**Kick-off: closed-loop NEMA 34 stepper motor**

We sell motion parts online to builders of small CNC, packaging and textile machines. They want a stepper motor that reports its position, so that a lost step stops the job instead of spoiling it. We plan 20,000 a year at a factory cost of 45 euros.

**Performance**
- Step of 1.8 degrees, 4.0 N m at low speed, 4.5 N m holding.
- Runs to 1,800 rpm, with about 0.4 N m left there on 48 V.
- Continuous duty, indoors, from -20 to 50 °C. Workshop dust must not reach the position sensing.
- 100 N across the shaft's tip together with 10 N along it.

**What it must fit**
- NEMA 34 frame, 86 mm square, with four M6 screws on a 69.6 mm square. Our customers' plates have a 60 mm locating bore.
- Shaft 14 h6, reaching 40 mm from the mounting face, with a 5 mm DIN 6885 key.
- Our two-phase drive: 24 to 80 V, 4.2 A rms per phase, through a four-way plug.
- Feedback: 1,000 pulses a turn on each of two differential channels, 5 V, through a nine-pin D-sub.

**Limits**
- Rigid parts end within 115 mm behind the mounting face, and within 65 mm of the shaft's axis on the cable side. Machines leave no room for cables behind the motor.
- 2.8 kg at most.

**Parcels and returns**
Motors travel singly by courier. A boxed motor must survive a 0.8 m drop with its feedback intact. Buyers lift motors by their cables, so a 50 N tug on either one must not reach a joint inside.

We work as any motor maker does: machining, grinding, presswork, winding, painting and electronics assembly in house, with foundries, moulders, forges, extruders, sheet-metal shops and catalogue suppliers nearby.

---

**What the brief comes down to**

The shaft load sets the bearings, the torque sets the iron and copper, and the drop sets how far the rotor may move.

**Decisions: torque in an 86 mm square**

1. **A hybrid stepper.** A two-phase motor with a 1.8° step needs 360 / (4 × 1.8) = 50 pole pairs. A plain magnet rotor of 49 mm would need 100 poles, each 1.5 mm wide. Instead, two toothed iron cores of 50 teeth sit on either side of one axially magnetised ring. At 4.5 N m the rim carries 4.5 / 0.0245 = 184 N over two 17 mm cores, about 35 kPa. I estimate that 4.2 A in both phases holds this; a sample must confirm it.

2. **The stack is the housing's middle.** With the same slots, a 3 mm aluminium sleeve would leave only 2.7 mm of iron behind them. Half the flux of a 10 mm pole wants about 5 mm. The bare, painted stack gives 5.5 mm. Its corners are recessed 14 mm, so the M6 mounting screws can be reached from behind.

3. **Sheets of 0.5 mm M400-50A.** At 1,800 rpm the iron sees 50 × 30 = 1,500 Hz. Sheets of 0.35 mm would lose less, but the 43 mm stack would need 123 of them instead of 86. The cost aim decides for 0.5 mm.

4. **One rotor lamination for both cores.** The cores must stand half a tooth apart. A quarter turn is 12.5 pitches, so two shaft keyways 90° apart do this with one die.

5. **Thick wire, few turns.** Each of eight poles carries 31 turns of 0.95 mm wire. A turn averages about 135 mm, which gives 0.1 ohm a coil and 0.41 ohm for four in series. Copper loss is 2 × 4.2² × 0.41 = 14.5 W cold, and about 19 W with the winding at 100 °C.

**Decisions: keeping a 0.075 mm gap open**

6. **Locate everything from the stator bore.** Each bell has a 1.6 mm high spigot, pressed into the honed 49.15 mm bore and turned in the same chucking as its bearing seat. Locating by the tie screws would add their hole play to the gap. The worst-case offsets, hot, are 0.01 spigot to seat, 0.026 ring in seat, 0.015 bearing, 0.005 journal, 0.005 rim and 0.002 bending: 0.063 mm in all. That leaves 0.012 mm.

7. **Two 6203 bearings, 60.5 mm apart.** The shaft's tip is 50.5 mm ahead of the front bearing's middle. That bearing takes 100 × 111 / 60.5 = 183 N and the rear one 83 N. Against a rating of some 9.5 kN, grease will set the life.

8. **A stainless 303 shaft.** Ordinary steel would carry the magnet's flux straight from core to core; 303 is practically non-magnetic. In the 13.6 mm grinding groove, bending is 100 × 44.2 / 247 = 18 MPa. Even tripled by the groove's sharp corners, that is 54 MPa against a fatigue limit of about 240 MPa, so strength decides nothing.

9. **Limited end travel.** A wave washer behind the rear bearing presses with 60 N, well over the 10 N thrust, and takes up thermal growth. It lies flat after 0.6 mm. The code disc has 0.81 mm on each side in its sensor's slot, so the rotor's travel in a drop can't drive it into the sensor.

**Decisions: position sensing**

10. **Optical, not magnetic.** A magnetic chip would stand some 50 mm behind the rotor magnet and might need correcting for stray field. An optical disc ignores it but needs protection from dust. Its 1,000 lines lie on an 11 mm radius, 0.069 mm apart.

11. **The rear bell holds the encoder too.** A separate encoder can would put one more joint between bearing seat and sensor. One deep casting carries both, with a bulkhead between winding and encoder. Two dowels in the bell place the sensor, and a dust cap covers it. The encoder is turned 20°, which clears a straight path from the cable window to the disc hub's set screw.

**Decisions: cables that get pulled**

12. **A side outlet, leads forward.** This keeps the rear free. A TPU bush is moulded onto each lead, with a rib in a groove of the bell. At 50 N the rib's 2.8 × 8.4 mm section carries 2.1 MPa in shear. The wires lie slack behind it. Nothing crosses from housing to rotor, so no wire twists.

**How the pieces are made**

- **Bells and rear cover:** die-cast A380, machined only at fits, seats and holes, then painted. At 20,000 a year, milling them from block would miss the cost aim. The shapes need draft and walls mostly 2 to 5 mm thick.
- **Laminations:** progressive dies. Half-sheared pegs lock the sheets; each pile's last sheet is pierced instead. The stator bore is honed and the rotor's rim ground on the shaft.
- **Shaft:** turned, milled and ground between centres. The spacer and disc hub are turned from aluminium.
- **Slot insulators and cable outlet:** moulded in PA6-GF30. The encoder base and dust cap are polycarbonate.
- **Boards:** an FR4 ring joins the coils into phases. The three pegs that place it stand 45°, 135° and 180° apart; set symmetrically, they would also take a board turned over. A second board carries the sensor, which gives one signal a channel, and a line driver, which makes each a differential pair.
- **Bought:** bearings, wave washer, shim, magnet, keys, pins, dowels, screws, code disc, sensor, line driver, connectors and leads.

**Building it with a dead magnet**

1. Push the insulators into the stack, press in 16 terminal pins, wind the coils, and solder the wiring board and power lead.
2. Key and bond both cores to the shaft, with the unmagnetised ring glued between them. Grind and wash the rotor, then press on the bearings.
3. Lay shim and wave washer in the rear bell, lead the power cable out through the window, and press the stator on.
4. Guide the rotor in, press on the front bell and tighten four M4 × 70 tie screws.
5. Magnetise the closed motor with one pulse. No live rotor ever collects chips.
6. Fit encoder base, disc and board. Press in the dowels, screw the board down, set the disc mid-slot and lock it.
7. Plug in the encoder lead; fit dust cap, pad and rear cover.
8. Lay the bushes in their groove and screw on the outlet. Fit the key and the label, crimp the power plug on, then test.

Service reaches the encoder and its lead; the power lead is soldered inside and stays. The rotor stays in: once live, it would snap against the bore.

**Check against the brief**

| Target | Verdict |
|---|---|
| 1.8° step | Met: 360 / (50 × 4) |
| 4.0 N m turning, 4.5 N m holding | To be tested |
| 1,800 rpm, 0.4 N m on 48 V | To be tested |
| 100 N across, 10 N along | Met: 183 N at the front bearing, rated 9.5 kN; preload 60 N against 10 N |
| Mounting, shaft and key | Met: 86 mm flange, 6.5 mm holes on 69.6 mm, 60 mm pilot; shaft 14 h6 × 40 mm, 5 mm key |
| Drive and plugs | Met: 5.9 A peak × 0.41 ohm = 2.4 V, of at least 24 V; four-way plug for 10 A, nine-pin D-sub |
| 1,000 pulses, two channels | Met: 1,000 lines; the line driver gives each channel a differential pair |
| 115 mm behind the face | Met: 101 mm |
| 65 mm on the cable side | Met: 56.2 mm |
| 2.8 kg | Met: 2.46 kg |
| Continuous duty, -20 to 50 °C | Missed on an insulating mount; on a metal frame, to be tested |
| Dust, 0.8 m drop, 50 N tug | To be tested |
| 45 euros | Not costed; parts, tools and labour must be priced before release. Served by castings, 0.5 mm sheet, one rotor die and two like insulators |

**Trade-offs and open points**

- At full load and speed I estimate 38 W of loss, half of which must leave through the flange. Without a metal frame, duty must drop to keep the encoder under 100 °C. There is no thermal switch, so the instructions give the highest temperature the housing may reach: 85 °C, which is 35 K above a 50 °C room and 15 K below the encoder's limit. Question to the buyer: may we sell the motor for metal frames only? If not, it needs 0.35 mm sheets, despite their cost, and cooling ribs on the rear cover before release; a run on an insulating mount in a 50 °C room must show that these are enough. The model still has 0.5 mm sheets and no cooling ribs.
- The gap's 0.012 mm margin depends on every fit being held, so spigots, seats, journals and rims must be gauged in production.
- The 4.0 N m needs sine currents of 5.9 A peak. A drive set to 4.2 A peak gives only about 3 N m, so the setting belongs on the first page of the instructions.
- The shaft has no seal, only the bearing's shield. Whether dust gets past it and on to the code disc is open; if the dust test finds any there, the front bearing must become a sealed 6203-2RS.
- The disc hub stands 0.5 mm behind the encoder base, so the disc can be set forward by less than that.

design.py (build123d, millimetres) builds the pieces and their assembly, and ends with product, the parts list, where each made piece names the folder of its shop programs. Its other words: bodies: what moves as one, the first standing still; joins: how the copies of a body hold; joints: a tree, each at 0 in the pose drawn; flexible: thin and springy; cables: drawn only; order: each copy with the way it comes from, and how far; show: about six seconds of the product at work; stands: false if it is held, hung or bolted down; mounted: what a wall, door or bench holds; in_place: wound, tied or threaded where it sits; carries: the load of its use; yearly: how many are made in a year; spec: the ratings, loads, sizes and flows of such a product; drives: what moves each axis; tools: tool points with their payload; tolerances: datums, sizes and fits that matter, by piece. Part 1 of 2:

FILE: design.py
"""Closed-loop NEMA 34 hybrid stepper motor, 4 N m, with a 1000-line optical encoder.

Pieces on the motor's axis are built along Z, which points to the rear. A station is a distance behind the flange face.
"""

from functools import cache
from math import cos, pi, radians, sin, tan

from build123d import *


# ---- Mounting face: frame and holes of NEMA 34; this motor's pilot is 60, where the standard has 73
FRAME = 86
AXIS_HEIGHT = FRAME / 2
FLANGE_T, FLANGE_R = 8.5, 5
MOUNT_SQUARE, MOUNT_D = 69.6, 6.5
PILOT_D, PILOT_H = 60, 1.6
RECESS_D, RECESS_DEPTH, SHAFT_HOLE_D = 36, 3, 17

# ---- Body: a square with recessed corners
NOTCH, EDGE_R, NOTCH_R = 14, 3, 5
FRONT_L, STACK_L, REAR_L, COVER_T = 19.5, 43, 35.5, 3
STACK_AT = FRONT_L
REAR_AT = STACK_AT + STACK_L
COVER_AT = REAR_AT + REAR_L
TIE_X, TIE_Y, TIE_HOLE_D = 24.5, 38.3, 4.5
TIE_POCKET_W, TIE_POCKET_DEPTH = 10, 4.5
LABEL_L, LABEL_W, LABEL_T, LABEL_R, LABEL_AT = 41, 21, 0.1, 2, 39.7

# ---- Die castings; inside
STOCK, PAD_STOCK = 0.5, 0.8  # on faces that are machined
WALL, SIDE_WALL, FLOOR_T, ROOT_R = 3.5, 4.5, 3.5, 1.2  # the side wall under the outlet is thicker, for its threads
FRONT_DRAFT, REAR_DRAFT, CORE_DRAFT, RIB_DRAFT = 1.6, 0.8, 2.5, 4.5
RIB_T, RIB_H = 3, 5
TIE_BOSS_D, BOSS_BLEND_R, POCKET_WALL, CORED_LEAD = 8, 2.2, 2.5, 4.5
SPIGOT_H, SPIGOT_LAND, SPIGOT_GRIP = 1.6, 1.9, 0.01  # k6 in the stack's H6 bore: the bells are pressed home
RELIEF_D, RELIEF_DEPTH = 33, 0.7  # the front seat touches the outer ring only
LEAD_IN = 0.3
BULKHEAD_Z, BULKHEAD_T = 17, 2.5  # from the rear bell's stator face
ENCODER_SEAT_Z, ENCODER_SEAT_D, ENCODER_PILOT_D = 20, 62, 16
ENCODER_TURN = 20  # keeps the socket out of the line from the window to the disc hub's set screw
ENCODER_SCREW_PITCH, POST_H, POST_R, SCREW_POST_D, DOWEL_POST_D = 46, 3, 0.5, 6.5, 5.2  # four posts carry the encoder board
DOWEL_X, DOWEL_PITCH, DOWEL_D, DOWEL_L, DOWEL_GRIP, DOWEL_DEPTH = 19.2, 15, 2, 10, 0.02, 4.9  # ISO 2338; they set the sensor to the bearing seat
COVER_SCREW_SQUARE, COVER_BOSS_D = 52, 6.5
COVER_EDGE_R, COVER_LIP_D, COVER_LIP_T, COVER_LIP_H, COVER_RECESS = 2, 66.4, 1.8, 1.5, 0.9
PAD_X, PAD_W = -FRAME / 2 - 0.2, 37  # the outlet's seat
WINDOW_Z, WINDOW_L, WINDOW_W, WINDOW_R, WINDOW_DEPTH = 19.5, 20, 16, 3.5, 12  # it notches the bulkhead, so that the power lead's bush gets through
ANCHOR_W, ANCHOR_DEPTH = 3, 1.5  # a groove across the seat takes the pull on the leads
TIE_TAP = (4, 3.3, 13.5, 15.5)  # thread, tap drill, thread depth, drill depth
COVER_TAP = (3, 2.5, 6.5, 8.5)
ENCODER_TAP = (2.5, 2.05, 7.5, 9)
OUTLET_TAP = (3, 2.5, 6)  # through the wall

# ---- Bearings: 6203-2Z, 17 x 40 x 12
BEARING_BORE, BEARING_OD, BEARING_W, INNER_RING_OD, OUTER_RING_ID = 17, 40, 12, 24.4, 24.9
FRONT_BEARING_AT, REAR_BEARING_AT = 4.5, 65
WAVE_OD, WAVE_ID, WAVE_T, WAVE_GAP, WAVE_PRELOAD, WAVES = 39.5, 33.5, 0.5, 1.1, 0.3, 3  # presses with 60 N, and lies flat after 0.6
SHIM_OD, SHIM_T = 39, 1  # chosen from 0.1 to 2, to make up the heights of the three piles
SHIM_AT = REAR_BEARING_AT + BEARING_W + WAVE_GAP
REAR_SEAT_Z = SHIM_AT + SHIM_T - REAR_AT

# ---- Magnetic circuit: 8 poles of 6 teeth round two cores of 50 teeth, 1.8 degrees a step
# With 4.2 A in both phases it holds 4.5 N m. Teeth are 0.38 of their pitch; the gaps between them are half round.
SHEET_T, STACK_INSET = 0.5, 0.2
ROTOR_D, AIR_GAP, ROTOR_TEETH = 49, 0.075, 50
STATOR_BORE = ROTOR_D + 2 * AIR_GAP
TOOTH_PITCH = 360 / ROTOR_TEETH
TOOTH_GAP = 1.9
POLES, POLE_TEETH, POLE_W = 8, 6, 10
POLE_PITCH = 360 / POLES
SHOE_BACK, SHOE_ANGLE, YOKE_IN, SLOT_R = 28, 19.4, 37.3, 0.5
LOCK_D, LOCK_H, LOCK_GRIP = 2.5, 0.25, 0.02  # half-sheared pegs lock each lamination into the next; a pile's last one has holes for them
STATOR_LOCK_X, STATOR_LOCK_Y = -22.5, 35.5
CORE_L, MAGNET_T, MAGNET_OD, CORE_BORE = 17, 4, 47, 18
DIE_PILOT_D, DIE_PILOT_R = 5, 16
# Each core sits on a key of its own. Its notch lies on the middle of a tooth, so either face may lead
CORE_KEY_W, CORE_KEY_L, CORE_KEYWAY_DEPTH, CORE_NOTCH_TO, CORE_NOTCH_PLAY = 4, 14, 2.5, 10.8, 0.03  # DIN 6885
CORE_TURN = 90  # from key to key, twelve and a half pitches: sets the second core half a tooth on
ROTOR_L = 2 * CORE_L + MAGNET_T
ROTOR_AT = STACK_AT + SPIGOT_H + 0.5  # leaves 1.3 behind it, for the piles' heights and the wave washer's travel
CORES = [(ROTOR_AT, 0), (ROTOR_AT + CORE_L + MAGNET_T, CORE_TURN)]  # station and angle
STATOR_SHEETS, CORE_SHEETS = round(STACK_L / SHEET_T), round(CORE_L / SHEET_T)

# ---- Winding: 31 turns of 0.95 mm wire a pole; four poles in series, wound left and right in turn; 0.41 ohm a phase
LINER_T, LINER_L, LINER_PLAY, LINER_DRAFT = 1.5, 21, 0.15, 0.5
RIM_IN, RIM_OUT, RIM_H, GUARD_W, GUARD_H = 36.1, 37.8, 9, 18, 7
PEG_D, PEG_H, PEG_R, PEG_ANGLES = 1.6, 3, 39.9, (22.5, 157.5, 337.5)  # unevenly spaced: a wiring board turned over doesn't fit
WIRE_D, WIRE_PITCH = 0.95, 1.02  # bare, and over the enamel
COIL_LAYERS = (4, 5, 5, 5, 6, 6)  # of each row from the shoe outward; they leave 2 between two coils for the needle
COIL_R = (SHOE_BACK + YOKE_IN) / 2
TERMINAL_X, TERMINAL_Y, TERMINAL_POST_D = 27.9, 5, 3  # each end of a coil is wrapped twice round a pin
TERMINAL_D, TERMINAL_L, TERMINAL_DEPTH = 1.2, 8, 3.5
BARB_D, BARB_L, BARBS_AT = 1.35, 0.6, (0.4, 1.6)  # two barbs on the pin's foot bite into its post
WIRING_T, WIRING_OUT, WIRING_ID, TERMINAL_HOLE_D, PHASE_HOLE_D = 1.2, 37.5, 52.5, 1.5, 1.3
WIRING_AT = REAR_AT + RIM_H
PHASE_PAD_X, PHASE_PAD_PITCH = -32.8, 3.2

# ---- Shaft: 14 h6 with a DIN 6885 key
SHAFT_D, SHAFT_L = 14, 40
KEY_W, KEY_L, KEYWAY_DEPTH, KEYWAY_GRIP = 5, 25, 3, 0.02
END_TAP = (4, 3.3, 12, 15)  # depth
CENTRE_D, TAIL_CENTRE_D = 5, 3
JOURNAL_D, SEAT_D, COLLAR_D = BEARING_BORE + 0.01, CORE_BORE - 0.05, 21.5  # k5; the cores slide on and are bonded
JOURNAL_AT = FRONT_BEARING_AT - 0.3
COLLAR_AT = FRONT_BEARING_AT + BEARING_W
SEAT_END, JOURNAL_END = REAR_BEARING_AT - 0.8, REAR_BEARING_AT + BEARING_W + 0.5
NECK_D, STUB_D, STUB_FLAT, FLAT_L = 11, 8, 3.5, 8
HUB_AT, HUB_L, HUB_SETTING = 84.5, 8.5, 1
SHAFT_END = HUB_AT + HUB_L
GROOVE_W, GROOVE_DEPTH = 1.3, 0.2  # run-outs for the grinding wheel
SPACER_AT, SPACER_ID, SPACER_EDGE = ROTOR_AT + ROTOR_L, 18.2, 0.2
SPACER_L = REAR_BEARING_AT - SPACER_AT

# ---- Encoder
BASE_AT = REAR_AT + ENCODER_SEAT_Z
BASE_D, BASE_T, BASE_BORE, BASE_PILOT_H, BASE_PILOT_PLAY, BASE_POST_PLAY = 61, 1.5, 13, 2, 0.2, 0.2
BASE_RESTS, BASE_REST_D, BASE_REST_GAP = [(-22.5, 0), (14, -16), (14, 16)], 2.5, 0.2
STOP_D, STOP_ANGLE, STOP_PLAY = 2.2, 60, 0.15  # two pegs stop the board within reach of the dowels
LIP_T, LIP_H, LIP_PLAY, LIP_GAP = 1.2, 1.3, 0.1, 10  # centres the cap; it is open at the hooks
CAP_KEY_X, CAP_KEY_L, CAP_KEY_GAP, CAP_KEY_H = -29.5, 1.9, 9.6, 7  # two posts enter the cap's notch, and stop a turned cap above the wires
HOOK_Y, HOOK_T, HOOK_W, HOOK_Z, HOOK_BARB, HOOK_NOSE = 27.4, 1.2, 7, 9.5, 0.8, 2.2
BOARD_AT = BASE_AT + POST_H
BOARD_D, BOARD_T, BOARD_OPENING_D, BOARD_SLIDE, BOARD_HOLE_D, BOARD_DOWEL_D = 54, 1.6, 27, 4.5, 3, 2.1
HUB_D, HUB_BODY_L, HUB_PLAY, SET_SCREW_Z = 15, 7, 0.01, 4.3
DISC_D, DISC_ID, DISC_T = 26, 11, 0.18
DISC_AT, DISC_PILOT_D = HUB_AT + HUB_BODY_L, DISC_ID - 0.04
SENSOR_X, SENSOR_L, SENSOR_W, SENSOR_H, SENSOR_SLOT, SENSOR_THROAT = 9.2, 10.5, 11, 8.4, 1.8, 4.8
SENSOR_EAR_D, SENSOR_EAR_H, SENSOR_EAR_PLAY = 4.8, 4.2, 0.02
SENSOR_PINS, SENSOR_HOLE_D = [(8, (1.5 - k) * 2.54) for k in range(4)], 0.8  # A, B, ground, 5 V
SOCKET_X, SOCKET_L, SOCKET_W, SOCKET_H, SOCKET_PITCH = -25.5, 4.1, 10.8, 4.3, 1.25  # JST GH, 6 ways
INNER_PLUG_L, INNER_PLUG_W, INNER_PLUG_H, INNER_PLUG_IN = 5.7, 8.8, 3, 3.3
DRIVER_X, DRIVER_Y, DRIVER_L, DRIVER_W, DRIVER_H, DRIVER_SPAN, DRIVER_PITCH = 13, 15.5, 5, 4.4, 1.2, 6.4, 0.65  # TSSOP-16
CAP_ID, CAP_T, CAP_H, CAP_DRAFT = 58, 1.2, 13.5, 1
CAP_NOTCH_W, CAP_NOTCH_H, CAP_NOTCH_DRAFT, CAP_WINDOW_W, CAP_WINDOW_H, CAP_LATCH_PLAY = 14, 7.5, 5, 6.5, 2.8, 0.1
CAP_PAD_OD, CAP_PAD_ID, CAP_PAD_T = 55, 47, 2  # the cover squeezes it by 30%, and so keeps cap and base on their seat

# ---- Cable outlet
OUTLET_AT, OUTLET_L, OUTLET_W, OUTLET_H = 63.5, 32, 36, 13
OUTLET_SKIRT, OUTLET_TOP_L, OUTLET_TOP_W, OUTLET_R, OUTLET_SHOULDER_R = 6, 27, 24, 1.5, 5
OUTLET_BROW, OUTLET_BROW_Z = 1.5, 5.8  # the front overhangs its foot
OUTLET_SCREW_AT, OUTLET_SCREW_ALONG, OUTLET_SCREW_ACROSS = 15.5, 16, 27
OUTLET_POCKET_W, OUTLET_FOOT_T, OUTLET_HOLE_D = 6.2, 3.5, 3.4
OUTLET_WALL, OUTLET_DRAFT, CHANNEL_W, MOUTH_W = 1.8, 1, 16.4, 7.4
OUTLET_SLOT_AT, OUTLET_SLOT_W, OUTLET_SLOT_H = 2.3, 1.4, 8.5  # slots core out the four corners
LEAD_D, LEAD_PITCH, LEAD_HEIGHT, SLEEVE_D, SLEEVE_NECK_D = 7, 9, 6, 8, 6
BUSH_X, BUSH_L, BUSH_SQUEEZE, BUSH_DRAFT, ANCHOR_PLAY = 2, 6, 0.4, 1, 0.1  # a bush is moulded onto each lead
BUSH_H = OUTLET_H - OUTLET_WALL + BUSH_SQUEEZE
ANCHOR_X = BUSH_X + BUSH_L / 2

# ---- Plugs: D-sub of shell size E, and a four-way power plug of 4.5 pitch
HOOD_W, HOOD_H, HOOD_COLLAR, HOOD_WING_L, HOOD_SPINE_L, HOOD_SPINE_W, HOOD_L = 34, 15, 4, 26, 33, 17.5, 45
DSUB_W, DSUB_H, DSUB_L, DSUB_SHEET, DSUB_NUT_PITCH, DSUB_NUT_AF, DSUB_PIN_PITCH, DSUB_ROWS = 16.3, 7.9, 6, 0.4, 25, 4.8, 2.77, 2.84
POWER_W, POWER_BODY_L, POWER_NOSE_L, POWER_PITCH, POWER_SILO = 10.6, 14.5, 8.5, 4.5, 3.9

# ---- Screws: thread, length, head diameter, head height. The outlet's bear on plastic and are tightened lightly, to 0.3 N m
TIE_SCREW, OUTLET_SCREW, ENCODER_SCREW = (4, 70, 8, 3.1), (3, 8, 5.6, 2.4), (2.5, 8, 5, 2.1)  # ISO 7045
COVER_SCREW, COVER_HOLE_D = (3, 8, 6.72, 1.86), 3.4  # ISO 10642
SET_SCREW = (3, 4)  # ISO 4026

LOW = (Align.CENTER, Align.CENTER, Align.MIN)


def turned(points, angle):
    """Points (x, y, ...) turned about the axis."""
    c, s = cos(radians(angle)), sin(radians(angle))
    return [(x * c - y * s, x * s + y * c, *rest) for x, y, *rest in points]


def four_times(points):
    return [p for k in range(4) for p in turned(points, 90 * k)]


def slope(angle):
    return tan(radians(angle))


TIE_POINTS = four_times([(TIE_Y, -TIE_X)])
MOUNT_POINTS = four_times([(MOUNT_SQUARE / 2, MOUNT_SQUARE / 2)])
COVER_POINTS = four_times([(COVER_SCREW_SQUARE / 2, COVER_SCREW_SQUARE / 2)])
ENCODER_POINTS = [(0, side * ENCODER_SCREW_PITCH / 2) for side in (-1, 1)]
DOWEL_POINTS = [(DOWEL_X, side * DOWEL_PITCH / 2) for side in (-1, 1)]
POSTS = [*[(x, y, SCREW_POST_D) for x, y in ENCODER_POINTS], *[(x, y, DOWEL_POST_D) for x, y in DOWEL_POINTS]]
OUTLET_POINTS = [(OUTLET_SCREW_AT + i * OUTLET_SCREW_ALONG / 2, j * OUTLET_SCREW_ACROSS / 2) for i in (-1, 1) for j in (-1, 1)]
STATOR_LOCKS = four_times([(STATOR_LOCK_Y, -STATOR_LOCK_X)])
DIE_PILOTS = four_times([(DIE_PILOT_R, 0)])
ROTOR_LOCKS = turned(DIE_PILOTS, 45)
POLE_ANGLES = [k * POLE_PITCH for k in range(POLES)]
STATOR_GAPS = [turned([(STATOR_BORE / 2, 0)], a + (k - (POLE_TEETH - 2) / 2) * TOOTH_PITCH)[0] for a in POLE_ANGLES for k in range(POLE_TEETH - 1)]
ROTOR_GAPS = [turned([(ROTOR_D / 2, 0)], (k + 0.5) * TOOTH_PITCH)[0] for k in range(ROTOR_TEETH)]
COIL_ENDS = [turned([(TERMINAL_X, -TERMINAL_Y), (TERMINAL_X, TERMINAL_Y)], a) for a in POLE_ANGLES]  # start, finish
TERMINAL_POINTS = [end for ends in COIL_ENDS for end in ends]
PHASE_PADS = [(PHASE_PAD_X, (1.5 - k) * PHASE_PAD_PITCH) for k in range(4)]  # A+, A-, B-, B+
PEG_POINTS = [turned([(PEG_R, 0)], a)[0] for a in PEG_ANGLES]


# ---------------------------------------------------------------- outlines, as corners (x, y, radius)

def body_corners(inset=0):
    half, arm, r = FRAME / 2 - inset, FRAME / 2 - NOTCH - inset, max(EDGE_R - inset, 2.5)
    return four_times([(half, arm, r), (arm, arm, NOTCH_R + inset), (arm, half, r)])


def slot_corners(inset=0, radius=SLOT_R):
    """The winding slot between the first two poles, from shoe tip to shoe tip."""
    shoe, side, yoke = SHOE_BACK + inset, POLE_W / 2 + inset, YOKE_IN - inset
    half = [(shoe, SHOE_BACK * slope(SHOE_ANGLE), 0), (shoe, side, radius), (yoke, side, radius)]
    return half + [(yoke, yoke * slope(POLE_PITCH / 2), radius)] + turned([(x, -y, r) for x, y, r in half[::-1]], POLE_PITCH)


def open_slot_corners(inset=0, radius=SLOT_R):
    """The slot with its mouth, which runs between the shoes into the bore."""
    mouth = [(STATOR_BORE / 2 - 1, 0, 0)]
    return turned(mouth, SHOE_ANGLE) + slot_corners(inset, radius) + turned(mouth, POLE_PITCH - SHOE_ANGLE)


def octagon_corners(apothem, radius):
    return [turned([(apothem, apothem * slope(POLE_PITCH / 2), radius)], a)[0] for a in POLE_ANGLES]


def core_notch_corners():
    half = (CORE_KEY_W + CORE_NOTCH_PLAY) / 2
    return [(CORE_BORE / 2 - 1, -half, 0.3), (CORE_NOTCH_TO, -half, 0.3), (CORE_NOTCH_TO, half, 0.3), (CORE_BORE / 2 - 1, half, 0.3)]


def profile(corners):
    """A face through corners, each rounded by its own radius."""
    with BuildSketch(mode=Mode.PRIVATE) as sketch:
        Polygon(*[c[:2] for c in corners], align=None)
        for x, y, r in corners:
            if r:
                fillet(sketch.vertices().sort_by_distance((x, y, 0))[0], r)
    face = sketch.face()
    return face if face.normal_at().Z > 0 else -face


def drafted(face, start, end, angle, end_r=0):
    """A prism from the face at height start to height end, which narrows by the draft angle; end_r rounds its far edge."""
    with BuildPart(mode=Mode.PRIVATE) as prism:
        extrude(Pos(Z=start) * face, amount=abs(end - start), dir=(0, 0, end - start))
        sides = prism.faces().filter_by(lambda f: abs(f.normal_at().Z) < 0.5)
        draft(sides, Plane((0, 0, start), z_dir=(0, 0, end - start)), angle)
        if end_r:
            fillet(prism.edges().group_by(Axis.Z)[-1 if end > start else 0], end_r)
    return prism.part


def rectangle(x0, x1, y0, y1, radius=0):
    return profile([(x0, y0, radius), (x1, y0, radius), (x1, y1, radius), (x0, y1, radius)])


def revolved(points):
    """A solid of revolution about Z through corners (r, z) or (r, z, radius)."""
    with BuildPart(mode=Mode.PRIVATE) as solid:
        revolve(Plane.XZ * profile([(*p, 0)[:3] for p in points]), Axis.Z)
    return solid.part


def pin(d, start, end, angle):
    """A round boss or core pin of diameter d at height start, which narrows toward end."""
    return revolved([(0, start), (d / 2, start), (d / 2 - abs(end - start) * slope(angle), end), (0, end)])


def tapped_hole(thread, drill, thread_depth, drill_depth):
    """A blind tapped hole that enters at z = 0 and runs to -Z."""
    point = drill / 2 / slope(59)
    return revolved([(0, 0), (thread / 2, 0), (thread / 2, -thread_depth), (drill / 2, -thread_depth), (drill / 2, -drill_depth), (0, -drill_depth - point)])


def ring(outside, inside, length, edge=0):
    with BuildPart(mode=Mode.PRIVATE) as part:
        Cylinder(outside / 2, length, align=LOW)
        Hole(inside / 2)
        if edge:
            chamfer(part.edges().filter_by(GeomType.CIRCLE), edge)
    return part.part


# ---------------------------------------------------------------- housing

SPIGOT_D = STATOR_BORE + SPIGOT_GRIP
HUB_CAST_R, SEAT_CAST_R = STATOR_BORE / 2 + STOCK, BEARING_OD / 2 - LEAD_IN


def winding_room_face(side_wall=WALL):
    """An octagon that leaves a boss round each tie screw, and opens into the four lobes that have none."""
    half, arm = FRAME / 2 - WALL, FRAME / 2 - NOTCH - WALL
    diagonal = TIE_X + TIE_Y - TIE_BOSS_D * cos(radians(45))  # x + y along the slanted side
    corners = four_times([(half, arm, 2.5), (diagonal - arm, arm, 3), (diagonal - half, half, 2.5)])
    return profile([(max(x, side_wall - FRAME / 2), y, r) for x, y, r in corners])


def encoder_room_face():
    """It follows the body's outline and goes round the cover's four bosses."""
    with BuildSketch(mode=Mode.PRIVATE) as room:
        add(profile([(max(x, SIDE_WALL - FRAME / 2), y, r) for x, y, r in body_corners(WALL)]))
        with Locations(*COVER_POINTS):
            Circle(COVER_BOSS_D / 2, mode=Mode.SUBTRACT)
        fillet(room.vertices().filter_by(lambda v: min((Vector(v) - p).length for p in COVER_POINTS) < COVER_BOSS_D / 2 + 0.1), BOSS_BLEND_R)
    return room.face()


def tie_pocket(grow=0):
    """The pocket for a tie screw's head, open to the flange's edge; grown, it is the metal round it."""
    r = TIE_POCKET_W / 2 + TIE_POCKET_DEPTH * slope(RIB_DRAFT) + grow
    corners = [(TIE_Y - r, -TIE_X - r, r - 0.1), (FRAME, -TIE_X - r, 0), (FRAME, -TIE_X + r, 0), (TIE_Y - r, -TIE_X + r, r - 0.1)]
    return drafted(profile(corners), -STOCK, TIE_POCKET_DEPTH + grow, RIB_DRAFT)


def bell_cuts(face, way, seat):
    """What the lathe takes off a bell in one chucking: stator face, spigot, bearing seat. way: +1 if the hub points to +Z."""
    z = lambda height: face + way * height
    r, bore, top = SPIGOT_D / 2, BEARING_OD / 2, SPIGOT_H
    return revolved([(0, z(3)), (FRAME, z(3)), (FRAME, face), (HUB_CAST_R + 2, face), (HUB_CAST_R + 2, z(top - SPIGOT_LAND)), (r, z(top - SPIGOT_LAND)),
                     (r, z(top - LEAD_IN)), (r - LEAD_IN, z(top)), (bore + STOCK, z(top)), (bore, z(top - STOCK)), (bore, seat), (0, seat)])


@cache
def front_bell_casting():
    """The front bell as it leaves the die, which parts at the back of the flange."""
    top, hub_top = FRONT_L + STOCK, FRONT_L + SPIGOT_H
    hub_root = HUB_CAST_R + (hub_top - FLOOR_T) * slope(CORE_DRAFT)
    pocket_floor, relief_floor, recess_floor = FRONT_BEARING_AT + LEAD_IN, FRONT_BEARING_AT - RELIEF_DEPTH, RECESS_DEPTH - PILOT_H - STOCK
    pocket_root = SEAT_CAST_R - (hub_top - pocket_floor) * slope(CORE_DRAFT)
    with BuildPart() as casting:
        add(drafted(rectangle(-FRAME / 2, FRAME / 2, -FRAME / 2, FRAME / 2, FLANGE_R), FLANGE_T, -STOCK, FRONT_DRAFT))
        add(drafted(profile(body_corners()), FLANGE_T, top, FRONT_DRAFT))
        add(pin(PILOT_D + 2 * STOCK, -STOCK, -PILOT_H, 5))
        with BuildPart(mode=Mode.SUBTRACT):
            add(drafted(winding_room_face(), top, FLOOR_T, CORE_DRAFT, ROOT_R))
            with PolarLocations(0, 4):
                add(tie_pocket(POCKET_WALL), mode=Mode.SUBTRACT)
        # Bearing hub, tied to the walls by eight ribs
        add(revolved([(0, 1), (hub_root + 2, 1), (hub_root + 2, FLOOR_T), (hub_root, FLOOR_T, ROOT_R), (HUB_CAST_R, hub_top), (0, hub_top)]))
        with PolarLocations(0, POLES):
            add(drafted(rectangle(BEARING_OD / 2 + 2, FRAME / 2 - 2, -RIB_T / 2, RIB_T / 2), FLOOR_T - 1, FLOOR_T + RIB_H, RIB_DRAFT, 0.8))
        add(revolved([(0, hub_top), (SEAT_CAST_R, hub_top), (pocket_root, pocket_floor, 0.8), (RELIEF_D / 2, pocket_floor), (RELIEF_D / 2 - 1, relief_floor),
                      (SHAFT_HOLE_D / 2 - STOCK, relief_floor), (SHAFT_HOLE_D / 2 - 2 * STOCK, recess_floor), (RECESS_D / 2 - 0.8, recess_floor, 0.8),
                      (RECESS_D / 2 - STOCK, -PILOT_H), (0, -PILOT_H)]), mode=Mode.SUBTRACT)
        with PolarLocations(0, 4):
            add(tie_pocket(), mode=Mode.SUBTRACT)
        with Locations(*TIE_POINTS):
            add(pin(TIE_HOLE_D - LEAD_IN, top, TIE_POCKET_DEPTH, CORE_DRAFT), mode=Mode.SUBTRACT)
        with Locations(*MOUNT_POINTS):
            add(pin(MOUNT_D - STOCK, -STOCK, FLANGE_T, RIB_DRAFT), mode=Mode.SUBTRACT)
    return casting.part


def make_front_bell():
    floor, r = RECESS_DEPTH - PILOT_H, PILOT_D / 2
    with BuildPart() as bell:
        add(front_bell_casting())
        add(bell_cuts(FRONT_L, 1, FRONT_BEARING_AT), mode=Mode.SUBTRACT)
        # Flange face, pilot and recess
        add(revolved([(r - LEAD_IN, -PILOT_H), (r, LEAD_IN - PILOT_H), (r, 0), (FRAME, 0), (FRAME, -3), (0, -3), (0, floor), (RECESS_D / 2, floor),
                      (RECESS_D / 2, STOCK - PILOT_H), (RECESS_D / 2 + STOCK, -PILOT_H)]), mode=Mode.SUBTRACT)
        Hole(SHAFT_HOLE_D / 2)
        with Locations(*TIE_POINTS):
            Hole(TIE_HOLE_D / 2)
        with Locations(Plane.XY.reverse()), Locations(*MOUNT_POINTS):
            CounterSinkHole(MOUNT_D / 2, MOUNT_D / 2 + LEAD_IN, counter_sink_angle=90)
    return bell.part


OUTLET_PLANE = Plane((PAD_X, 0, OUTLET_AT - REAR_AT), x_dir=(0, 0, 1), z_dir=(-1, 0, 0))  # on the rear bell


def encoder_post(d):
    """As cast, with stock on its top; it stands on z = 0."""
    r, top = d / 2, POST_H + LEAD_IN
    return revolved([(0, -1), (r + 1, -1), (r + 1, 0), (r, 0, POST_R), (r - top * slope(RIB_DRAFT), top), (0, top)])


@cache
def rear_bell_casting():
    """The rear bell as it leaves the die, which parts at the stator face: winding room in front, encoder room behind."""
    top, hub_top, back = REAR_L + STOCK, -SPIGOT_H, BULKHEAD_Z + BULKHEAD_T
    hub_root = HUB_CAST_R + (BULKHEAD_Z - hub_top) * slope(CORE_DRAFT)
    pocket_floor, seat = REAR_SEAT_Z - LEAD_IN, ENCODER_SEAT_Z
    pocket_root = SEAT_CAST_R - (pocket_floor - hub_top) * slope(CORE_DRAFT)
    with BuildPart() as casting:
        add(drafted(profile(body_corners()), -STOCK, top, REAR_DRAFT))
        # Pad for the cable outlet
        add(drafted(rectangle(PAD_X - PAD_STOCK, PAD_X + 3, -PAD_W / 2, PAD_W / 2), -STOCK, OUTLET_AT - REAR_AT + OUTLET_L, REAR_DRAFT))
        add(drafted(winding_room_face(SIDE_WALL), -STOCK, BULKHEAD_Z, CORE_DRAFT, ROOT_R), mode=Mode.SUBTRACT)
        add(drafted(encoder_room_face(), top, back, CORE_DRAFT, ROOT_R), mode=Mode.SUBTRACT)
        add(revolved([(0, hub_top), (HUB_CAST_R, hub_top), (hub_root, BULKHEAD_Z, ROOT_R), (hub_root + 2, BULKHEAD_Z), (hub_root + 2, back),
                      (ENCODER_SEAT_D / 2, back), (ENCODER_SEAT_D / 2 - (seat - back), seat), (0, seat)]))
        add(revolved([(0, hub_top), (SEAT_CAST_R, hub_top), (pocket_root, pocket_floor, 0.8), (ENCODER_PILOT_D / 2 - LEAD_IN, pocket_floor),
                      (ENCODER_PILOT_D / 2 - 0.7, seat), (0, seat)]), mode=Mode.SUBTRACT)
        # Posts for the encoder board's screws and dowels
        for x, y, d in turned(POSTS, ENCODER_TURN):
            add(Pos(x, y, seat) * encoder_post(d))
        with Locations(*TIE_POINTS):
            add(pin(TIE_TAP[1] - 0.05, -STOCK, CORED_LEAD - STOCK, RIB_DRAFT), mode=Mode.SUBTRACT)
    return casting.part


def make_rear_bell():
    r, posts = ENCODER_PILOT_D / 2, ENCODER_SEAT_Z + POST_H
    with BuildPart() as bell:
        add(rear_bell_casting())
        add(bell_cuts(0, -1, REAR_SEAT_Z), mode=Mode.SUBTRACT)
        # Cover face, the tops of the encoder's posts and its pilot bore
        add(revolved([(0, 0), (r, 0), (r, posts), (ENCODER_SEAT_D / 2, posts),
                      (ENCODER_SEAT_D / 2, REAR_L), (FRAME, REAR_L), (FRAME, REAR_L + 2), (0, REAR_L + 2)]), mode=Mode.SUBTRACT)
        with Locations(*[Location((x, y, 0), (180, 0, 0)) for x, y in TIE_POINTS]):
            add(tapped_hole(*TIE_TAP), mode=Mode.SUBTRACT)
        with Locations(*[(x, y, REAR_L) for x, y in COVER_POINTS]):
            add(tapped_hole(*COVER_TAP), mode=Mode.SUBTRACT)
        with Locations(*[(x, y, posts) for x, y in turned(ENCODER_POINTS, ENCODER_TURN)]):
            add(tapped_hole(*ENCODER_TAP), mode=Mode.SUBTRACT)
        with Locations(*[(x, y, posts) for x, y in turned(DOWEL_POINTS, ENCODER_TURN)]):
            CounterSinkHole((DOWEL_D - DOWEL_GRIP) / 2, DOWEL_D / 2 + LEAD_IN, depth=DOWEL_DEPTH, counter_sink_angle=90)
        # The outlet's seat, with one window into both rooms and a groove for the bushes
        split(bisect_by=OUTLET_PLANE, keep=Keep.BOTTOM)
        with BuildSketch(OUTLET_PLANE):
            with Locations((WINDOW_Z - OUTLET_PLANE.origin.Z, 0)):
                RectangleRounded(WINDOW_L, WINDOW_W, WINDOW_R)
        extrude(amount=-WINDOW_DEPTH, mode=Mode.SUBTRACT)
        with Locations(OUTLET_PLANE), Locations(*OUTLET_POINTS):
            Hole(OUTLET_TAP[0] / 2, depth=OUTLET_TAP[2])
        with BuildSketch(OUTLET_PLANE):
            with Locations((ANCHOR_X, 0)):
                SlotCenterToCenter(2 * LEAD_PITCH, ANCHOR_W, rotation=90)
        extrude(amount=-ANCHOR_DEPTH, mode=Mode.SUBTRACT)
    return bell.part


def cover_recess():
    """The room for the dust cap's pad"""
    r = COVER_LIP_D / 2 - COVER_LIP_T
    return revolved([(0, 0), (r, 0), (r - COVER_RECESS, COVER_RECESS, 0.8), (0, COVER_RECESS)])


@cache
def rear_cover_casting():
    r = COVER_LIP_D / 2
    with BuildPart() as casting:
        add(drafted(profile(body_corners((REAR_L + STOCK) * slope(REAR_DRAFT))), 0, COVER_T, 3, COVER_EDGE_R))
        # A lip centres it between the four bosses
        add(revolved([(r - COVER_LIP_T, 0), (r, 0), (r - LEAD_IN, -COVER_LIP_H, 0.4), (r - COVER_LIP_T + LEAD_IN, -COVER_LIP_H, 0.4)]))
        add(cover_recess(), mode=Mode.SUBTRACT)
    return casting.part


def make_rear_cover():
    with BuildPart() as cover:
        add(rear_cover_casting())
        with Locations(*[(x, y, COVER_T) for x, y in COVER_POINTS]):
            CounterSinkHole(COVER_HOLE_D / 2, COVER_SCREW[2] / 2, depth=COVER_T, counter_sink_angle=90)
    return cover.part


def make_label():
    with BuildPart() as label:
        with BuildSketch():
            RectangleRounded(LABEL_L, LABEL_W, LABEL_R)
        extrude(amount=LABEL_T)
    return label.part


# ---------------------------------------------------------------- stator but for its outside

def lamination(face, locks):
    with BuildPart(mode=Mode.PRIVATE) as sheet:
        extrude(face, amount=SHEET_T)
        with Locations(*locks):
            Cylinder(LOCK_D / 2, LOCK_H, align=LOW, mode=Mode.SUBTRACT)
        with Locations(*[(x, y, SHEET_T) for x, y in locks]):
            Cylinder((LOCK_D + LOCK_GRIP) / 2, LOCK_H, align=LOW)
    return sheet.part


def end_lamination(face, locks):
    """Pierced where the others have pegs: it parts one pile from the next in the die, and leaves the pile's end flat."""
    with BuildPart(mode=Mode.PRIVATE) as sheet:
        extrude(face, amount=SHEET_T)
        with Locations(*locks):
            Hole(LOCK_D / 2)
    return sheet.part


def stator_face():
    with BuildSketch(mode=Mode.PRIVATE) as blank:
        add(profile(body_corners(STACK_INSET)))
        Circle(STATOR_BORE / 2, mode=Mode.SUBTRACT)
        with PolarLocations(0, POLES):
            add(profile(open_slot_corners()), mode=Mode.SUBTRACT)
        with Locations(*STATOR_GAPS):
            Circle(TOOTH_GAP / 2, mode=Mode.SUBTRACT)
        with Locations(*TIE_POINTS):
            Circle(TIE_HOLE_D / 2, mode=Mode.SUBTRACT)
    return blank.face()


def make_stator_lamination():
    return lamination(stator_face(), STATOR_LOCKS)


def make_stator_end_lamination():
    return end_lamination(stator_face(), STATOR_LOCKS)


def make_slot_insulator():
    """An end plate with a liner for each slot, a rim, and on each shoe a guard with two posts for terminals. z = 0 lies on the stack."""
    inner = slot_corners(LINER_T, 0)
    mouth_x, mouth_y = SHOE_BACK - 2, inner[0][1]
    window = [(mouth_x, mouth_y, 0), *inner, *turned([(mouth_x, -mouth_y, 0)], POLE_PITCH)]
    with BuildSketch() as rim:
        add(profile(octagon_corners(RIM_OUT, 2)))
        add(profile(octagon_corners(RIM_IN, 2)), mode=Mode.SUBTRACT)
    with BuildPart() as insulator:
        with BuildSketch():
            add(profile(octagon_corners(RIM_OUT, 2)))
            add(profile(octagon_corners(SHOE_BACK - 0.3, 0)), mode=Mode.SUBTRACT)
            with PolarLocations(0, POLES):
                add(profile(window), mode=Mode.SUBTRACT)
        extrude(amount=LINER_T)
        # The wire bends over round edges
        window_l = YOKE_IN - SHOE_BACK - 2 * LINER_T
        fillet(insulator.edges().group_by(Axis.Z)[-1].filter_by(lambda e: abs(e.length - window_l) < 0.01), LINER_T - 0.2)
        with PolarLocations(0, POLES):
            add(drafted(profile(slot_corners(LINER_PLAY, SLOT_R + 0.2) + inner[::-1]), 0, -LINER_L, LINER_DRAFT))
            add(drafted(rectangle(SHOE_BACK - 0.3, SHOE_BACK + LINER_T, -GUARD_W / 2, GUARD_W / 2), LINER_T, GUARD_H, 1))
        add(drafted(rim.face(), LINER_T, RIM_H, 1))
        with Locations(*PEG_POINTS):
            add(pin(PEG_D, RIM_H - 1, RIM_H + PEG_H, 3))
        with Locations(*TERMINAL_POINTS):
            add(pin(TERMINAL_POST_D, 0, GUARD_H, 1))
        with Locations(*[(x, y, GUARD_H) for x, y in TERMINAL_POINTS]):
            CounterSinkHole(TERMINAL_D / 2, TERMINAL_D / 2 + 0.15, depth=TERMINAL_DEPTH, counter_sink_angle=60)
    return insulator.part


def coil_row(layers):
    """The turns that lie on each other in one row, drawn as one band"""
    w, l, build = POLE_W + 2 * LINER_T, STACK_L + 2 * LINER_T, layers * WIRE_PITCH
    with BuildPart(mode=Mode.PRIVATE) as row:
        with BuildSketch(Plane.YZ):
            RectangleRounded(w + 2 * build, l + 2 * build, build + 1)
        extrude(amount=WIRE_PITCH / 2, both=True)
        fillet(row.edges().filter_by(Axis.X, reverse=True), WIRE_PITCH / 2 - 0.1)
        with BuildSketch(Plane.YZ):
            RectangleRounded(w, l, 1)
        extrude(amount=WIRE_PITCH, both=True, mode=Mode.SUBTRACT)
    return row.part


def coil_end(row_x):
    """The wire that rises from the row at row_x to its terminal, and its two turns round that. z = 0 lies on the stack."""
    level, bend = GUARD_H + WIRE_D, 0.6
    with BuildPart(mode=Mode.PRIVATE) as end:
        with BuildLine(Plane.XZ):
            FilletPolyline((row_x, LINER_T + WIRE_PITCH), (row_x, level), (TERMINAL_X + TERMINAL_D / 2 + WIRE_D / 2, level), radius=bend)
        with BuildSketch(Plane((row_x, 0, LINER_T + WIRE_PITCH))):
            Circle(WIRE_D / 2)
        sweep()
        inside, outside = TERMINAL_D / 2, TERMINAL_D / 2 + WIRE_D
        add(Pos(TERMINAL_X, 0, GUARD_H) * revolved([(inside, 0), (outside, 0, 0.4), (outside, 2 * WIRE_D, 0.4), (inside, 2 * WIRE_D)]))
    return end.part


def make_coil():
    """Wound round a pole along X, from one terminal to the other."""
    first_row = -(len(COIL_LAYERS) - 1) / 2 * WIRE_PITCH
    with BuildPart() as coil:
        for k, layers in enumerate(COIL_LAYERS):
            add(Pos(X=first_row + k * WIRE_PITCH) * coil_row(layers))
        with Locations((-COIL_R, 0, STACK_L / 2)), GridLocations(0, 2 * TERMINAL_Y, 1, 2):
            add(coil_end(COIL_R + first_row + 0.1))
    return coil.part


def make_terminal_pin():
    r = TERMINAL_D / 2
    barbs = [corner for z in BARBS_AT for corner in ((r, z), (BARB_D / 2, z + BARB_L), (r, z + BARB_L))]
    return revolved([(0, 0), (r - 0.2, 0), (r, 0.3), *barbs, (r, TERMINAL_L - 0.6), (r - 0.35, TERMINAL_L), (0, TERMINAL_L)])


def make_wiring_board():
    with BuildPart() as board:
        with BuildSketch():
            add(profile(octagon_corners(WIRING_OUT, 0)))
            Circle(WIRING_ID / 2, mode=Mode.SUBTRACT)
            with Locations(*PEG_POINTS):
                Circle(PEG_D / 2 + 0.2, mode=Mode.SUBTRACT)
            with Locations(*TERMINAL_POINTS):
                Circle(TERMINAL_HOLE_D / 2, mode=Mode.SUBTRACT)
            with Locations(*PHASE_PADS):
                Circle(PHASE_HOLE_D / 2, mode=Mode.SUBTRACT)
        extrude(amount=WIRING_T)
    return board.part


# ---------------------------------------------------------------- rotor but for the shaft's end and key

def rotor_face():
    with BuildSketch(mode=Mode.PRIVATE) as blank:
        Circle(ROTOR_D / 2)
        Circle(CORE_BORE / 2, mode=Mode.SUBTRACT)
        add(profile(core_notch_corners()), mode=Mode.SUBTRACT)
        with Locations(*ROTOR_GAPS):
            Circle(TOOTH_GAP / 2, mode=Mode.SUBTRACT)
        with Locations(*DIE_PILOTS):
            Circle(DIE_PILOT_D / 2, mode=Mode.SUBTRACT)
    return blank.face()


def make_rotor_lamination():
    return lamination(rotor_face(), ROTOR_LOCKS)


def make_rotor_end_lamination():
    return end_lamination(rotor_face(), ROTOR_LOCKS)


STUB_FIT_D, CORE_KEY_FLOOR = STUB_D - HUB_PLAY, CORE_BORE / 2 - CORE_KEYWAY_DEPTH
# Diameter, end station and end chamfer of each step, from the collar outward
FRONT_STEPS = [(COLLAR_D, COLLAR_AT, LEAD_IN), (JOURNAL_D, JOURNAL_AT, 0.5), (SHAFT_D, -SHAFT_L, 0.5)]
REAR_STEPS = [(COLLAR_D, ROTOR_AT, LEAD_IN), (SEAT_D, SEAT_END, 0.15), (JOURNAL_D, JOURNAL_END, 0.5), (NECK_D, HUB_AT - HUB_SETTING, LEAD_IN), (STUB_FIT_D, SHAFT_END, 0.5)]
GROOVES = [(SHAFT_D, JOURNAL_AT - GROOVE_W), (JOURNAL_D, COLLAR_AT - GROOVE_W), (JOURNAL_D, SEAT_END), (STUB_FIT_D, HUB_AT - HUB_SETTING)]


def make_shaft():
    def side(steps, way):
        points = []
        for (d, end, edge), (next_d, *_) in zip(steps, [*steps[1:], (0,)]):
            points += [(d / 2, end - way * edge), (d / 2 - edge, end), (next_d / 2, end)]
        return points

    width = KEY_W - KEYWAY_GRIP
    with BuildPart() as shaft:
        add(revolved(side(FRONT_STEPS, -1)[::-1] + side(REAR_STEPS, 1)))
        for d, station in GROOVES:
            add(Pos(Z=station) * ring(d + 0.1, d - 2 * GROOVE_DEPTH, GROOVE_W), mode=Mode.SUBTRACT)
        # Keyway, open at the tip
        with BuildSketch(Plane.YZ.offset(SHAFT_D / 2 - KEYWAY_DEPTH)):
            with Locations((0, -SHAFT_L)):
                SlotOverall(2 * KEY_L, width, rotation=90)
        extrude(amount=KEY_W, mode=Mode.SUBTRACT)
        # A keyway under each core
        for station, angle in CORES:
            with BuildSketch(Plane(Rot(Z=angle) * Plane.YZ.offset(CORE_KEY_FLOOR).location)):
                with Locations((0, station + CORE_L / 2)):
                    SlotOverall(CORE_KEY_L, CORE_KEY_W - KEYWAY_GRIP, rotation=90)
            extrude(amount=CORE_KEY_W, mode=Mode.SUBTRACT)
        # Flat for the disc hub's set screw
        with Locations((-STUB_FLAT, 0, SHAFT_END)):
            Box(STUB_D, STUB_D, FLAT_L, align=(Align.MAX, Align.CENTER, Align.MAX), mode=Mode.SUBTRACT)
        # Tapped end, and the centres that it is ground on
        with Locations(Location((0, 0, -SHAFT_L), (180, 0, 0))):
            add(tapped_hole(*END_TAP), mode=Mode.SUBTRACT)
        add(revolved([(0, -SHAFT_L), (CENTRE_D / 2, -SHAFT_L), (0, CENTRE_D / 2 / slope(30) - SHAFT_L)]), mode=Mode.SUBTRACT)
        add(revolved([(0, SHAFT_END), (TAIL_CENTRE_D / 2, SHAFT_END), (0, SHAFT_END - TAIL_CENTRE_D / 2 / slope(30))]), mode=Mode.SUBTRACT)
    return shaft.part


def make_key():
    """DIN 6885 form AB: the square end lies on z = 0, the underside on x = 0."""
    with BuildPart() as key:
        with BuildSketch(Plane.YZ):
            SlotOverall(2 * KEY_L, KEY_W, rotation=90)
        extrude(amount=KEY_W)
        split(bisect_by=Plane.XY)
        chamfer(key.faces().sort_by(Axis.X)[-1].edges(), LEAD_IN)
    return key.part


def make_core_key():
    """DIN 6885 form A: its middle lies on z = 0, the underside on x = 0."""
    with BuildPart() as key:
        with BuildSketch(Plane.YZ):
            SlotOverall(CORE_KEY_L, CORE_KEY_W, rotation=90)
        extrude(amount=CORE_KEY_W)
        chamfer(key.edges().filter_by(Plane.YZ), 0.2)
    return key.part


def make_magnet():
    return ring(MAGNET_OD, SPACER_ID, MAGNET_T, 0.2)


def make_rotor_spacer():
    return ring(COLLAR_D, SPACER_ID, SPACER_L, SPACER_EDGE)


def ball_row(play):
    r, middle = INNER_RING_OD / 2, BEARING_W / 2
    return revolved([(r - 1, middle - 1 - play), (r + 1 + play, middle - 1 - play, 0.5), (r + 1 + play, middle + 1 + play, 0.5), (r - 1, middle + 1 + play)])


def make_bearing_inner_ring():
    with BuildPart() as inner:
        add(ring(INNER_RING_OD, BEARING_BORE, BEARING_W, LEAD_IN))
        add(ball_row(0))
    return inner.part


def make_bearing_outer_ring():
    with BuildPart() as outer:
        add(ring(BEARING_OD, OUTER_RING_ID, BEARING_W, LEAD_IN))
        add(ball_row(0.01), mode=Mode.SUBTRACT)
    return outer.part


def make_shim():
    return ring(SHIM_OD, WAVE_ID, SHIM_T)


def make_wave_washer():
    """Free, it stands 1 higher than its gap; it is drawn 0.3 higher"""
    rise = (WAVE_GAP + WAVE_PRELOAD - WAVE_T) / 2
    turns = [2 * pi * k / (12 * WAVES) for k in range(12 * WAVES)]
    edges = [Edge.make_spline([(d / 2 * cos(t), d / 2 * sin(t), rise * cos(WAVES * t) - WAVE_T / 2) for t in turns], periodic=True) for d in (WAVE_ID, WAVE_OD)]
    with BuildPart() as washer:
        add(Solid.extrude(Face.make_surface_from_curves(*edges), (0, 0, WAVE_T)))
    return washer.part


# ---------------------------------------------------------------- encoder

STOP_POINTS = [(x - BOARD_SLIDE, y) for a in (-STOP_ANGLE, STOP_ANGLE) for x, y in turned([((BOARD_OPENING_D - STOP_D) / 2 - STOP_PLAY, 0)], a)]


def hook_slice(*corners):
    """A section (y, z) through the hook at +Y, as wide as the hook, whose sides have draft."""
    with BuildPart(mode=Mode.PRIVATE) as solid:
        extrude(Plane.YZ * profile([(y, z, 0) for y, z in corners]), amount=HOOK_W, both=True)
        add(drafted(rectangle(-HOOK_W / 2, HOOK_W / 2, 0, BASE_D), 0, HOOK_Z + HOOK_NOSE, 3), mode=Mode.INTERSECT)
    return solid.part


def hook_relief():
    """The room under a barb, through which the mould reaches it."""
    back = HOOK_Y + HOOK_T
    return hook_slice((back - 0.1, 0), (back + 6, 0), (back + 4, HOOK_Z), (back, HOOK_Z))


def post_holes():
    """They go over the bell's posts, and are wider below for the posts' roots."""
    return [Pos(x, y) * revolved([(0, 0), (d / 2 + POST_R + BASE_POST_PLAY, 0), (d / 2 + BASE_POST_PLAY / 2, BASE_T), (0, BASE_T)]) for x, y, d in POSTS]


def cap_key():
    """The post at +Y beside the wires; its outer side leans like the cap's notch."""
    side, lean = CAP_NOTCH_W / 2 - LIP_PLAY, CAP_KEY_H * slope(1)
    foot = rectangle(CAP_KEY_X, CAP_KEY_X + CAP_KEY_L, CAP_KEY_GAP / 2, side)
    top = rectangle(CAP_KEY_X + lean, CAP_KEY_X + CAP_KEY_L - lean, CAP_KEY_GAP / 2 + lean, side - CAP_KEY_H * slope(CAP_NOTCH_DRAFT))
    with BuildPart(mode=Mode.PRIVATE) as key:
        loft([Pos(Z=BASE_T) * foot, Pos(Z=BASE_T + CAP_KEY_H) * top])
    return key.part


def make_encoder_base():
    r, back, tip = (ENCODER_PILOT_D - BASE_PILOT_PLAY) / 2, HOOK_Y + HOOK_T, HOOK_Z + HOOK_NOSE
    lip, lip_top = CAP_ID / 2 - LIP_PLAY, BASE_T + LIP_H
    with BuildPart() as base:
        add(revolved([(lip - LIP_T, BASE_T), (lip, BASE_T), (lip, lip_top - LEAD_IN), (lip - LEAD_IN, lip_top), (lip - LIP_T + 0.1, lip_top)]))
        Box(LIP_GAP, BASE_D, HOOK_Z, mode=Mode.SUBTRACT)
        add(revolved([(BASE_BORE / 2, BASE_T), (BASE_D / 2 - 0.1, BASE_T), (BASE_D / 2, 0), (r, 0), (r, LEAD_IN - BASE_PILOT_H), (r - LEAD_IN, -BASE_PILOT_H),
                      (BASE_BORE / 2 + 0.1, -BASE_PILOT_H)]))
        add(post_holes(), mode=Mode.SUBTRACT)
        with Locations(*BASE_RESTS):
            add(pin(BASE_REST_D, BASE_T, POST_H - BASE_REST_GAP, 2))
        with Locations(*STOP_POINTS):
            add(pin(STOP_D, BASE_T, POST_H + BOARD_T, 1))
        add([cap_key(), cap_key().mirror(Plane.XZ)])
        # Two hooks hold the dust cap
        with PolarLocations(0, 2):
            add(hook_slice((HOOK_Y - 0.2, 0), (back - 0.1, 0), (back, HOOK_Z), (back + HOOK_BARB, HOOK_Z), (back + HOOK_BARB - 0.05, HOOK_Z + 0.4), (back - 0.2, tip), (HOOK_Y + 0.05, tip)))
            add(hook_relief(), mode=Mode.SUBTRACT)
    return base.part


def make_encoder_board():
    with BuildPart() as board:
        with BuildSketch():
            Circle(BOARD_D / 2)
            with Locations((-BOARD_SLIDE, 0)):  # the disc passes here before the board slides home
                Circle(BOARD_OPENING_D / 2, mode=Mode.SUBTRACT)
            with Locations(*ENCODER_POINTS):
                Circle(BOARD_HOLE_D / 2, mode=Mode.SUBTRACT)
            with Locations(*DOWEL_POINTS):
                Circle(BOARD_DOWEL_D / 2, mode=Mode.SUBTRACT)
            with Locations(*[(SENSOR_X + x, y) for x, y in SENSOR_PINS]):
                Circle(SENSOR_HOLE_D / 2, mode=Mode.SUBTRACT)
        extrude(amount=BOARD_T)
    return board.part

def make_optical_sensor():
    """Lamp above the slot, two-channel receiver below it, and two ears with locating holes. The slot opens at x = 0."""
    ears = [(x - SENSOR_X, y) for x, y in DOWEL_POINTS]
    with BuildPart() as sensor:
        Box(SENSOR_L, SENSOR_W, SENSOR_H, align=(Align.MIN, Align.CENTER, Align.MIN))
        chamfer(sensor.edges().group_by(Axis.Z)[-1], 0.5)
        with Locations((0, 0, DISC_AT + DISC_T / 2 - BOARD_AT - BOARD_T)):
            Box(2 * SENSOR_THROAT, SENSOR_W, SENSOR_SLOT, mode=Mode.SUBTRACT)
        with BuildSketch():
            with Locations((DOWEL_X - SENSOR_X, 0)):
                SlotCenterToCenter(DOWEL_PITCH, SENSOR_EAR_D, rotation=90)
        extrude(amount=SENSOR_EAR_H)
        with Locations(*[(x, y, SENSOR_EAR_H) for x, y in ears]):
            CounterSinkHole((DOWEL_D + SENSOR_EAR_PLAY) / 2, DOWEL_D / 2 + LEAD_IN, counter_sink_angle=90)
        with BuildSketch():
            with Locations(*SENSOR_PINS):
                Circle(0.25)
        extrude(amount=-BOARD_T - 0.8)
    return sensor.part


def make_dowel():
    with BuildPart() as dowel:
        Cylinder(DOWEL_D / 2, DOWEL_L, align=LOW)
        chamfer(dowel.edges().filter_by(GeomType.CIRCLE), 0.2)
    return dowel.part


def make_encoder_socket():
    """JST GH, side entry; the mouth lies on x = 0."""
    with BuildPart() as socket:
        Box(SOCKET_L, SOCKET_W, SOCKET_H, align=(Align.MIN, Align.CENTER, Align.MIN))
        with Locations((0, 0, SOCKET_H / 2)):
            Box(2 * INNER_PLUG_IN, INNER_PLUG_W, INNER_PLUG_H, mode=Mode.SUBTRACT)
        with Locations((SOCKET_L, 0, 0)), GridLocations(0, SOCKET_PITCH, 1, 6):
            Box(1.6, 0.3, 0.2, align=LOW)
    return socket.part


def make_line_driver():
    """It turns each of the sensor's two signals into a differential pair."""
    with BuildPart() as driver:
        Box(DRIVER_L, DRIVER_W, DRIVER_H, align=LOW)
        with GridLocations(DRIVER_PITCH, 0, 8, 1):
            Box(0.25, DRIVER_SPAN, 0.2, align=LOW)
    return driver.part


def make_inner_plug():
    with BuildPart() as plug:
        Box(INNER_PLUG_L, INNER_PLUG_W, INNER_PLUG_H, align=(Align.MAX, Align.CENTER, Align.CENTER))
        chamfer(plug.faces().sort_by(Axis.X)[-1].edges(), LEAD_IN)
        with BuildSketch(Plane.YZ.offset(-INNER_PLUG_L)):
            with GridLocations(SOCKET_PITCH, 0, 6, 1):
                Rectangle(1, 1.4)
        extrude(amount=2, mode=Mode.SUBTRACT)
    return plug.part


def make_disc_hub():
    r, bore, pilot = HUB_D / 2, STUB_D / 2, DISC_PILOT_D / 2
    with BuildPart() as hub:
        add(revolved([(bore + LEAD_IN, 0), (r - LEAD_IN, 0), (r, LEAD_IN), (r, HUB_BODY_L), (pilot, HUB_BODY_L), (pilot, HUB_L - LEAD_IN), (pilot - LEAD_IN, HUB_L),
                      (bore, HUB_L), (bore, LEAD_IN)]))
        with BuildSketch(Plane.YZ):
            with Locations((0, SET_SCREW_Z)):
                Circle(SET_SCREW[0] / 2)
        extrude(amount=-HUB_D, mode=Mode.SUBTRACT)
    return hub.part


def make_code_disc():
    """Its 1000 lines lie on a radius of 11 mm and are too fine to draw"""
    return ring(DISC_D, DISC_ID, DISC_T)


def cap_notch():
    """The way out for the encoder wires."""
    return drafted(rectangle(-CAP_ID, -CAP_ID / 2 + 3, -CAP_NOTCH_W / 2, CAP_NOTCH_W / 2), 0, CAP_NOTCH_H, CAP_NOTCH_DRAFT)


def cap_window(reach=CAP_ID / 2 + 3):
    """The window that a hook catches in, toward +Y."""
    with BuildPart(mode=Mode.PRIVATE) as window:
        with BuildSketch(Plane.XZ.offset(-reach)):
            with Locations((0, HOOK_Z - BASE_T + CAP_WINDOW_H / 2 - CAP_LATCH_PLAY)):
                Rectangle(CAP_WINDOW_W, CAP_WINDOW_H)
        extrude(amount=reach - HOOK_Y)
    return window.part


def cap_body(inset):
    r, h = CAP_ID / 2 + CAP_T - inset, CAP_H - inset
    return revolved([(0, 0), (r, 0), (r - h * slope(CAP_DRAFT), h, 2 - inset), (0, h)])


def make_dust_cap():
    with BuildPart() as cap:
        add(cap_body(0))
        add(cap_body(CAP_T), mode=Mode.SUBTRACT)
        add(cap_notch(), mode=Mode.SUBTRACT)
        with PolarLocations(0, 2):
            add(cap_window(), mode=Mode.SUBTRACT)
    return cap.part


def make_cap_pad():
    return ring(CAP_PAD_OD, CAP_PAD_ID, CAP_PAD_T)


# ---------------------------------------------------------------- cable outlet and plugs

def outlet_body(inset):
    """The outlet's skin, or the room inside it. X runs to the rear, Z away from the bell."""
    lean, rise = OUTLET_SKIRT * slope(OUTLET_DRAFT), OUTLET_H * slope(OUTLET_DRAFT)
    side = [(OUTLET_W / 2 - inset, 0, 0), (OUTLET_W / 2 - lean - inset, OUTLET_SKIRT - inset / 2, OUTLET_SHOULDER_R - inset), (OUTLET_TOP_W / 2 - inset / 2, OUTLET_H - inset, OUTLET_R)]
    along = [(inset - OUTLET_BROW, 0, 0), (OUTLET_L - inset, 0, 0), (OUTLET_L - lean - inset, OUTLET_SKIRT - inset / 2, OUTLET_SHOULDER_R - inset),
             (OUTLET_TOP_L - inset / 2, OUTLET_H, 0), (OUTLET_TOP_L - inset / 2, OUTLET_H + 1, 0), (inset + rise - OUTLET_BROW, OUTLET_H + 1, 0)]
    with BuildPart(mode=Mode.PRIVATE) as solid:
        extrude(Plane.YZ * profile(side + [(-y, z, r) for y, z, r in side[::-1]]), amount=2 * OUTLET_L, both=True)
        extrude(Plane.XZ * profile(along), amount=OUTLET_W, both=True, mode=Mode.INTERSECT)
        if not inset:
            fillet(solid.edges().filter_by(lambda e: e.center().X > OUTLET_TOP_L and abs(e.center().Y) > OUTLET_TOP_W / 2 and e.center().Z > 1), OUTLET_R - 0.3)
    return solid.part


def outlet_pocket(x, y, width, start, end):
    """A U round the screw at (x, y), open to the outlet's side."""
    r, side = width / 2, 1 if y > 0 else -1
    return drafted(profile([(x - r, y - side * r, r - 0.1), (x + r, y - side * r, r - 0.1), (x + r, side * OUTLET_W, 0), (x - r, side * OUTLET_W, 0)]), start, end, OUTLET_DRAFT)
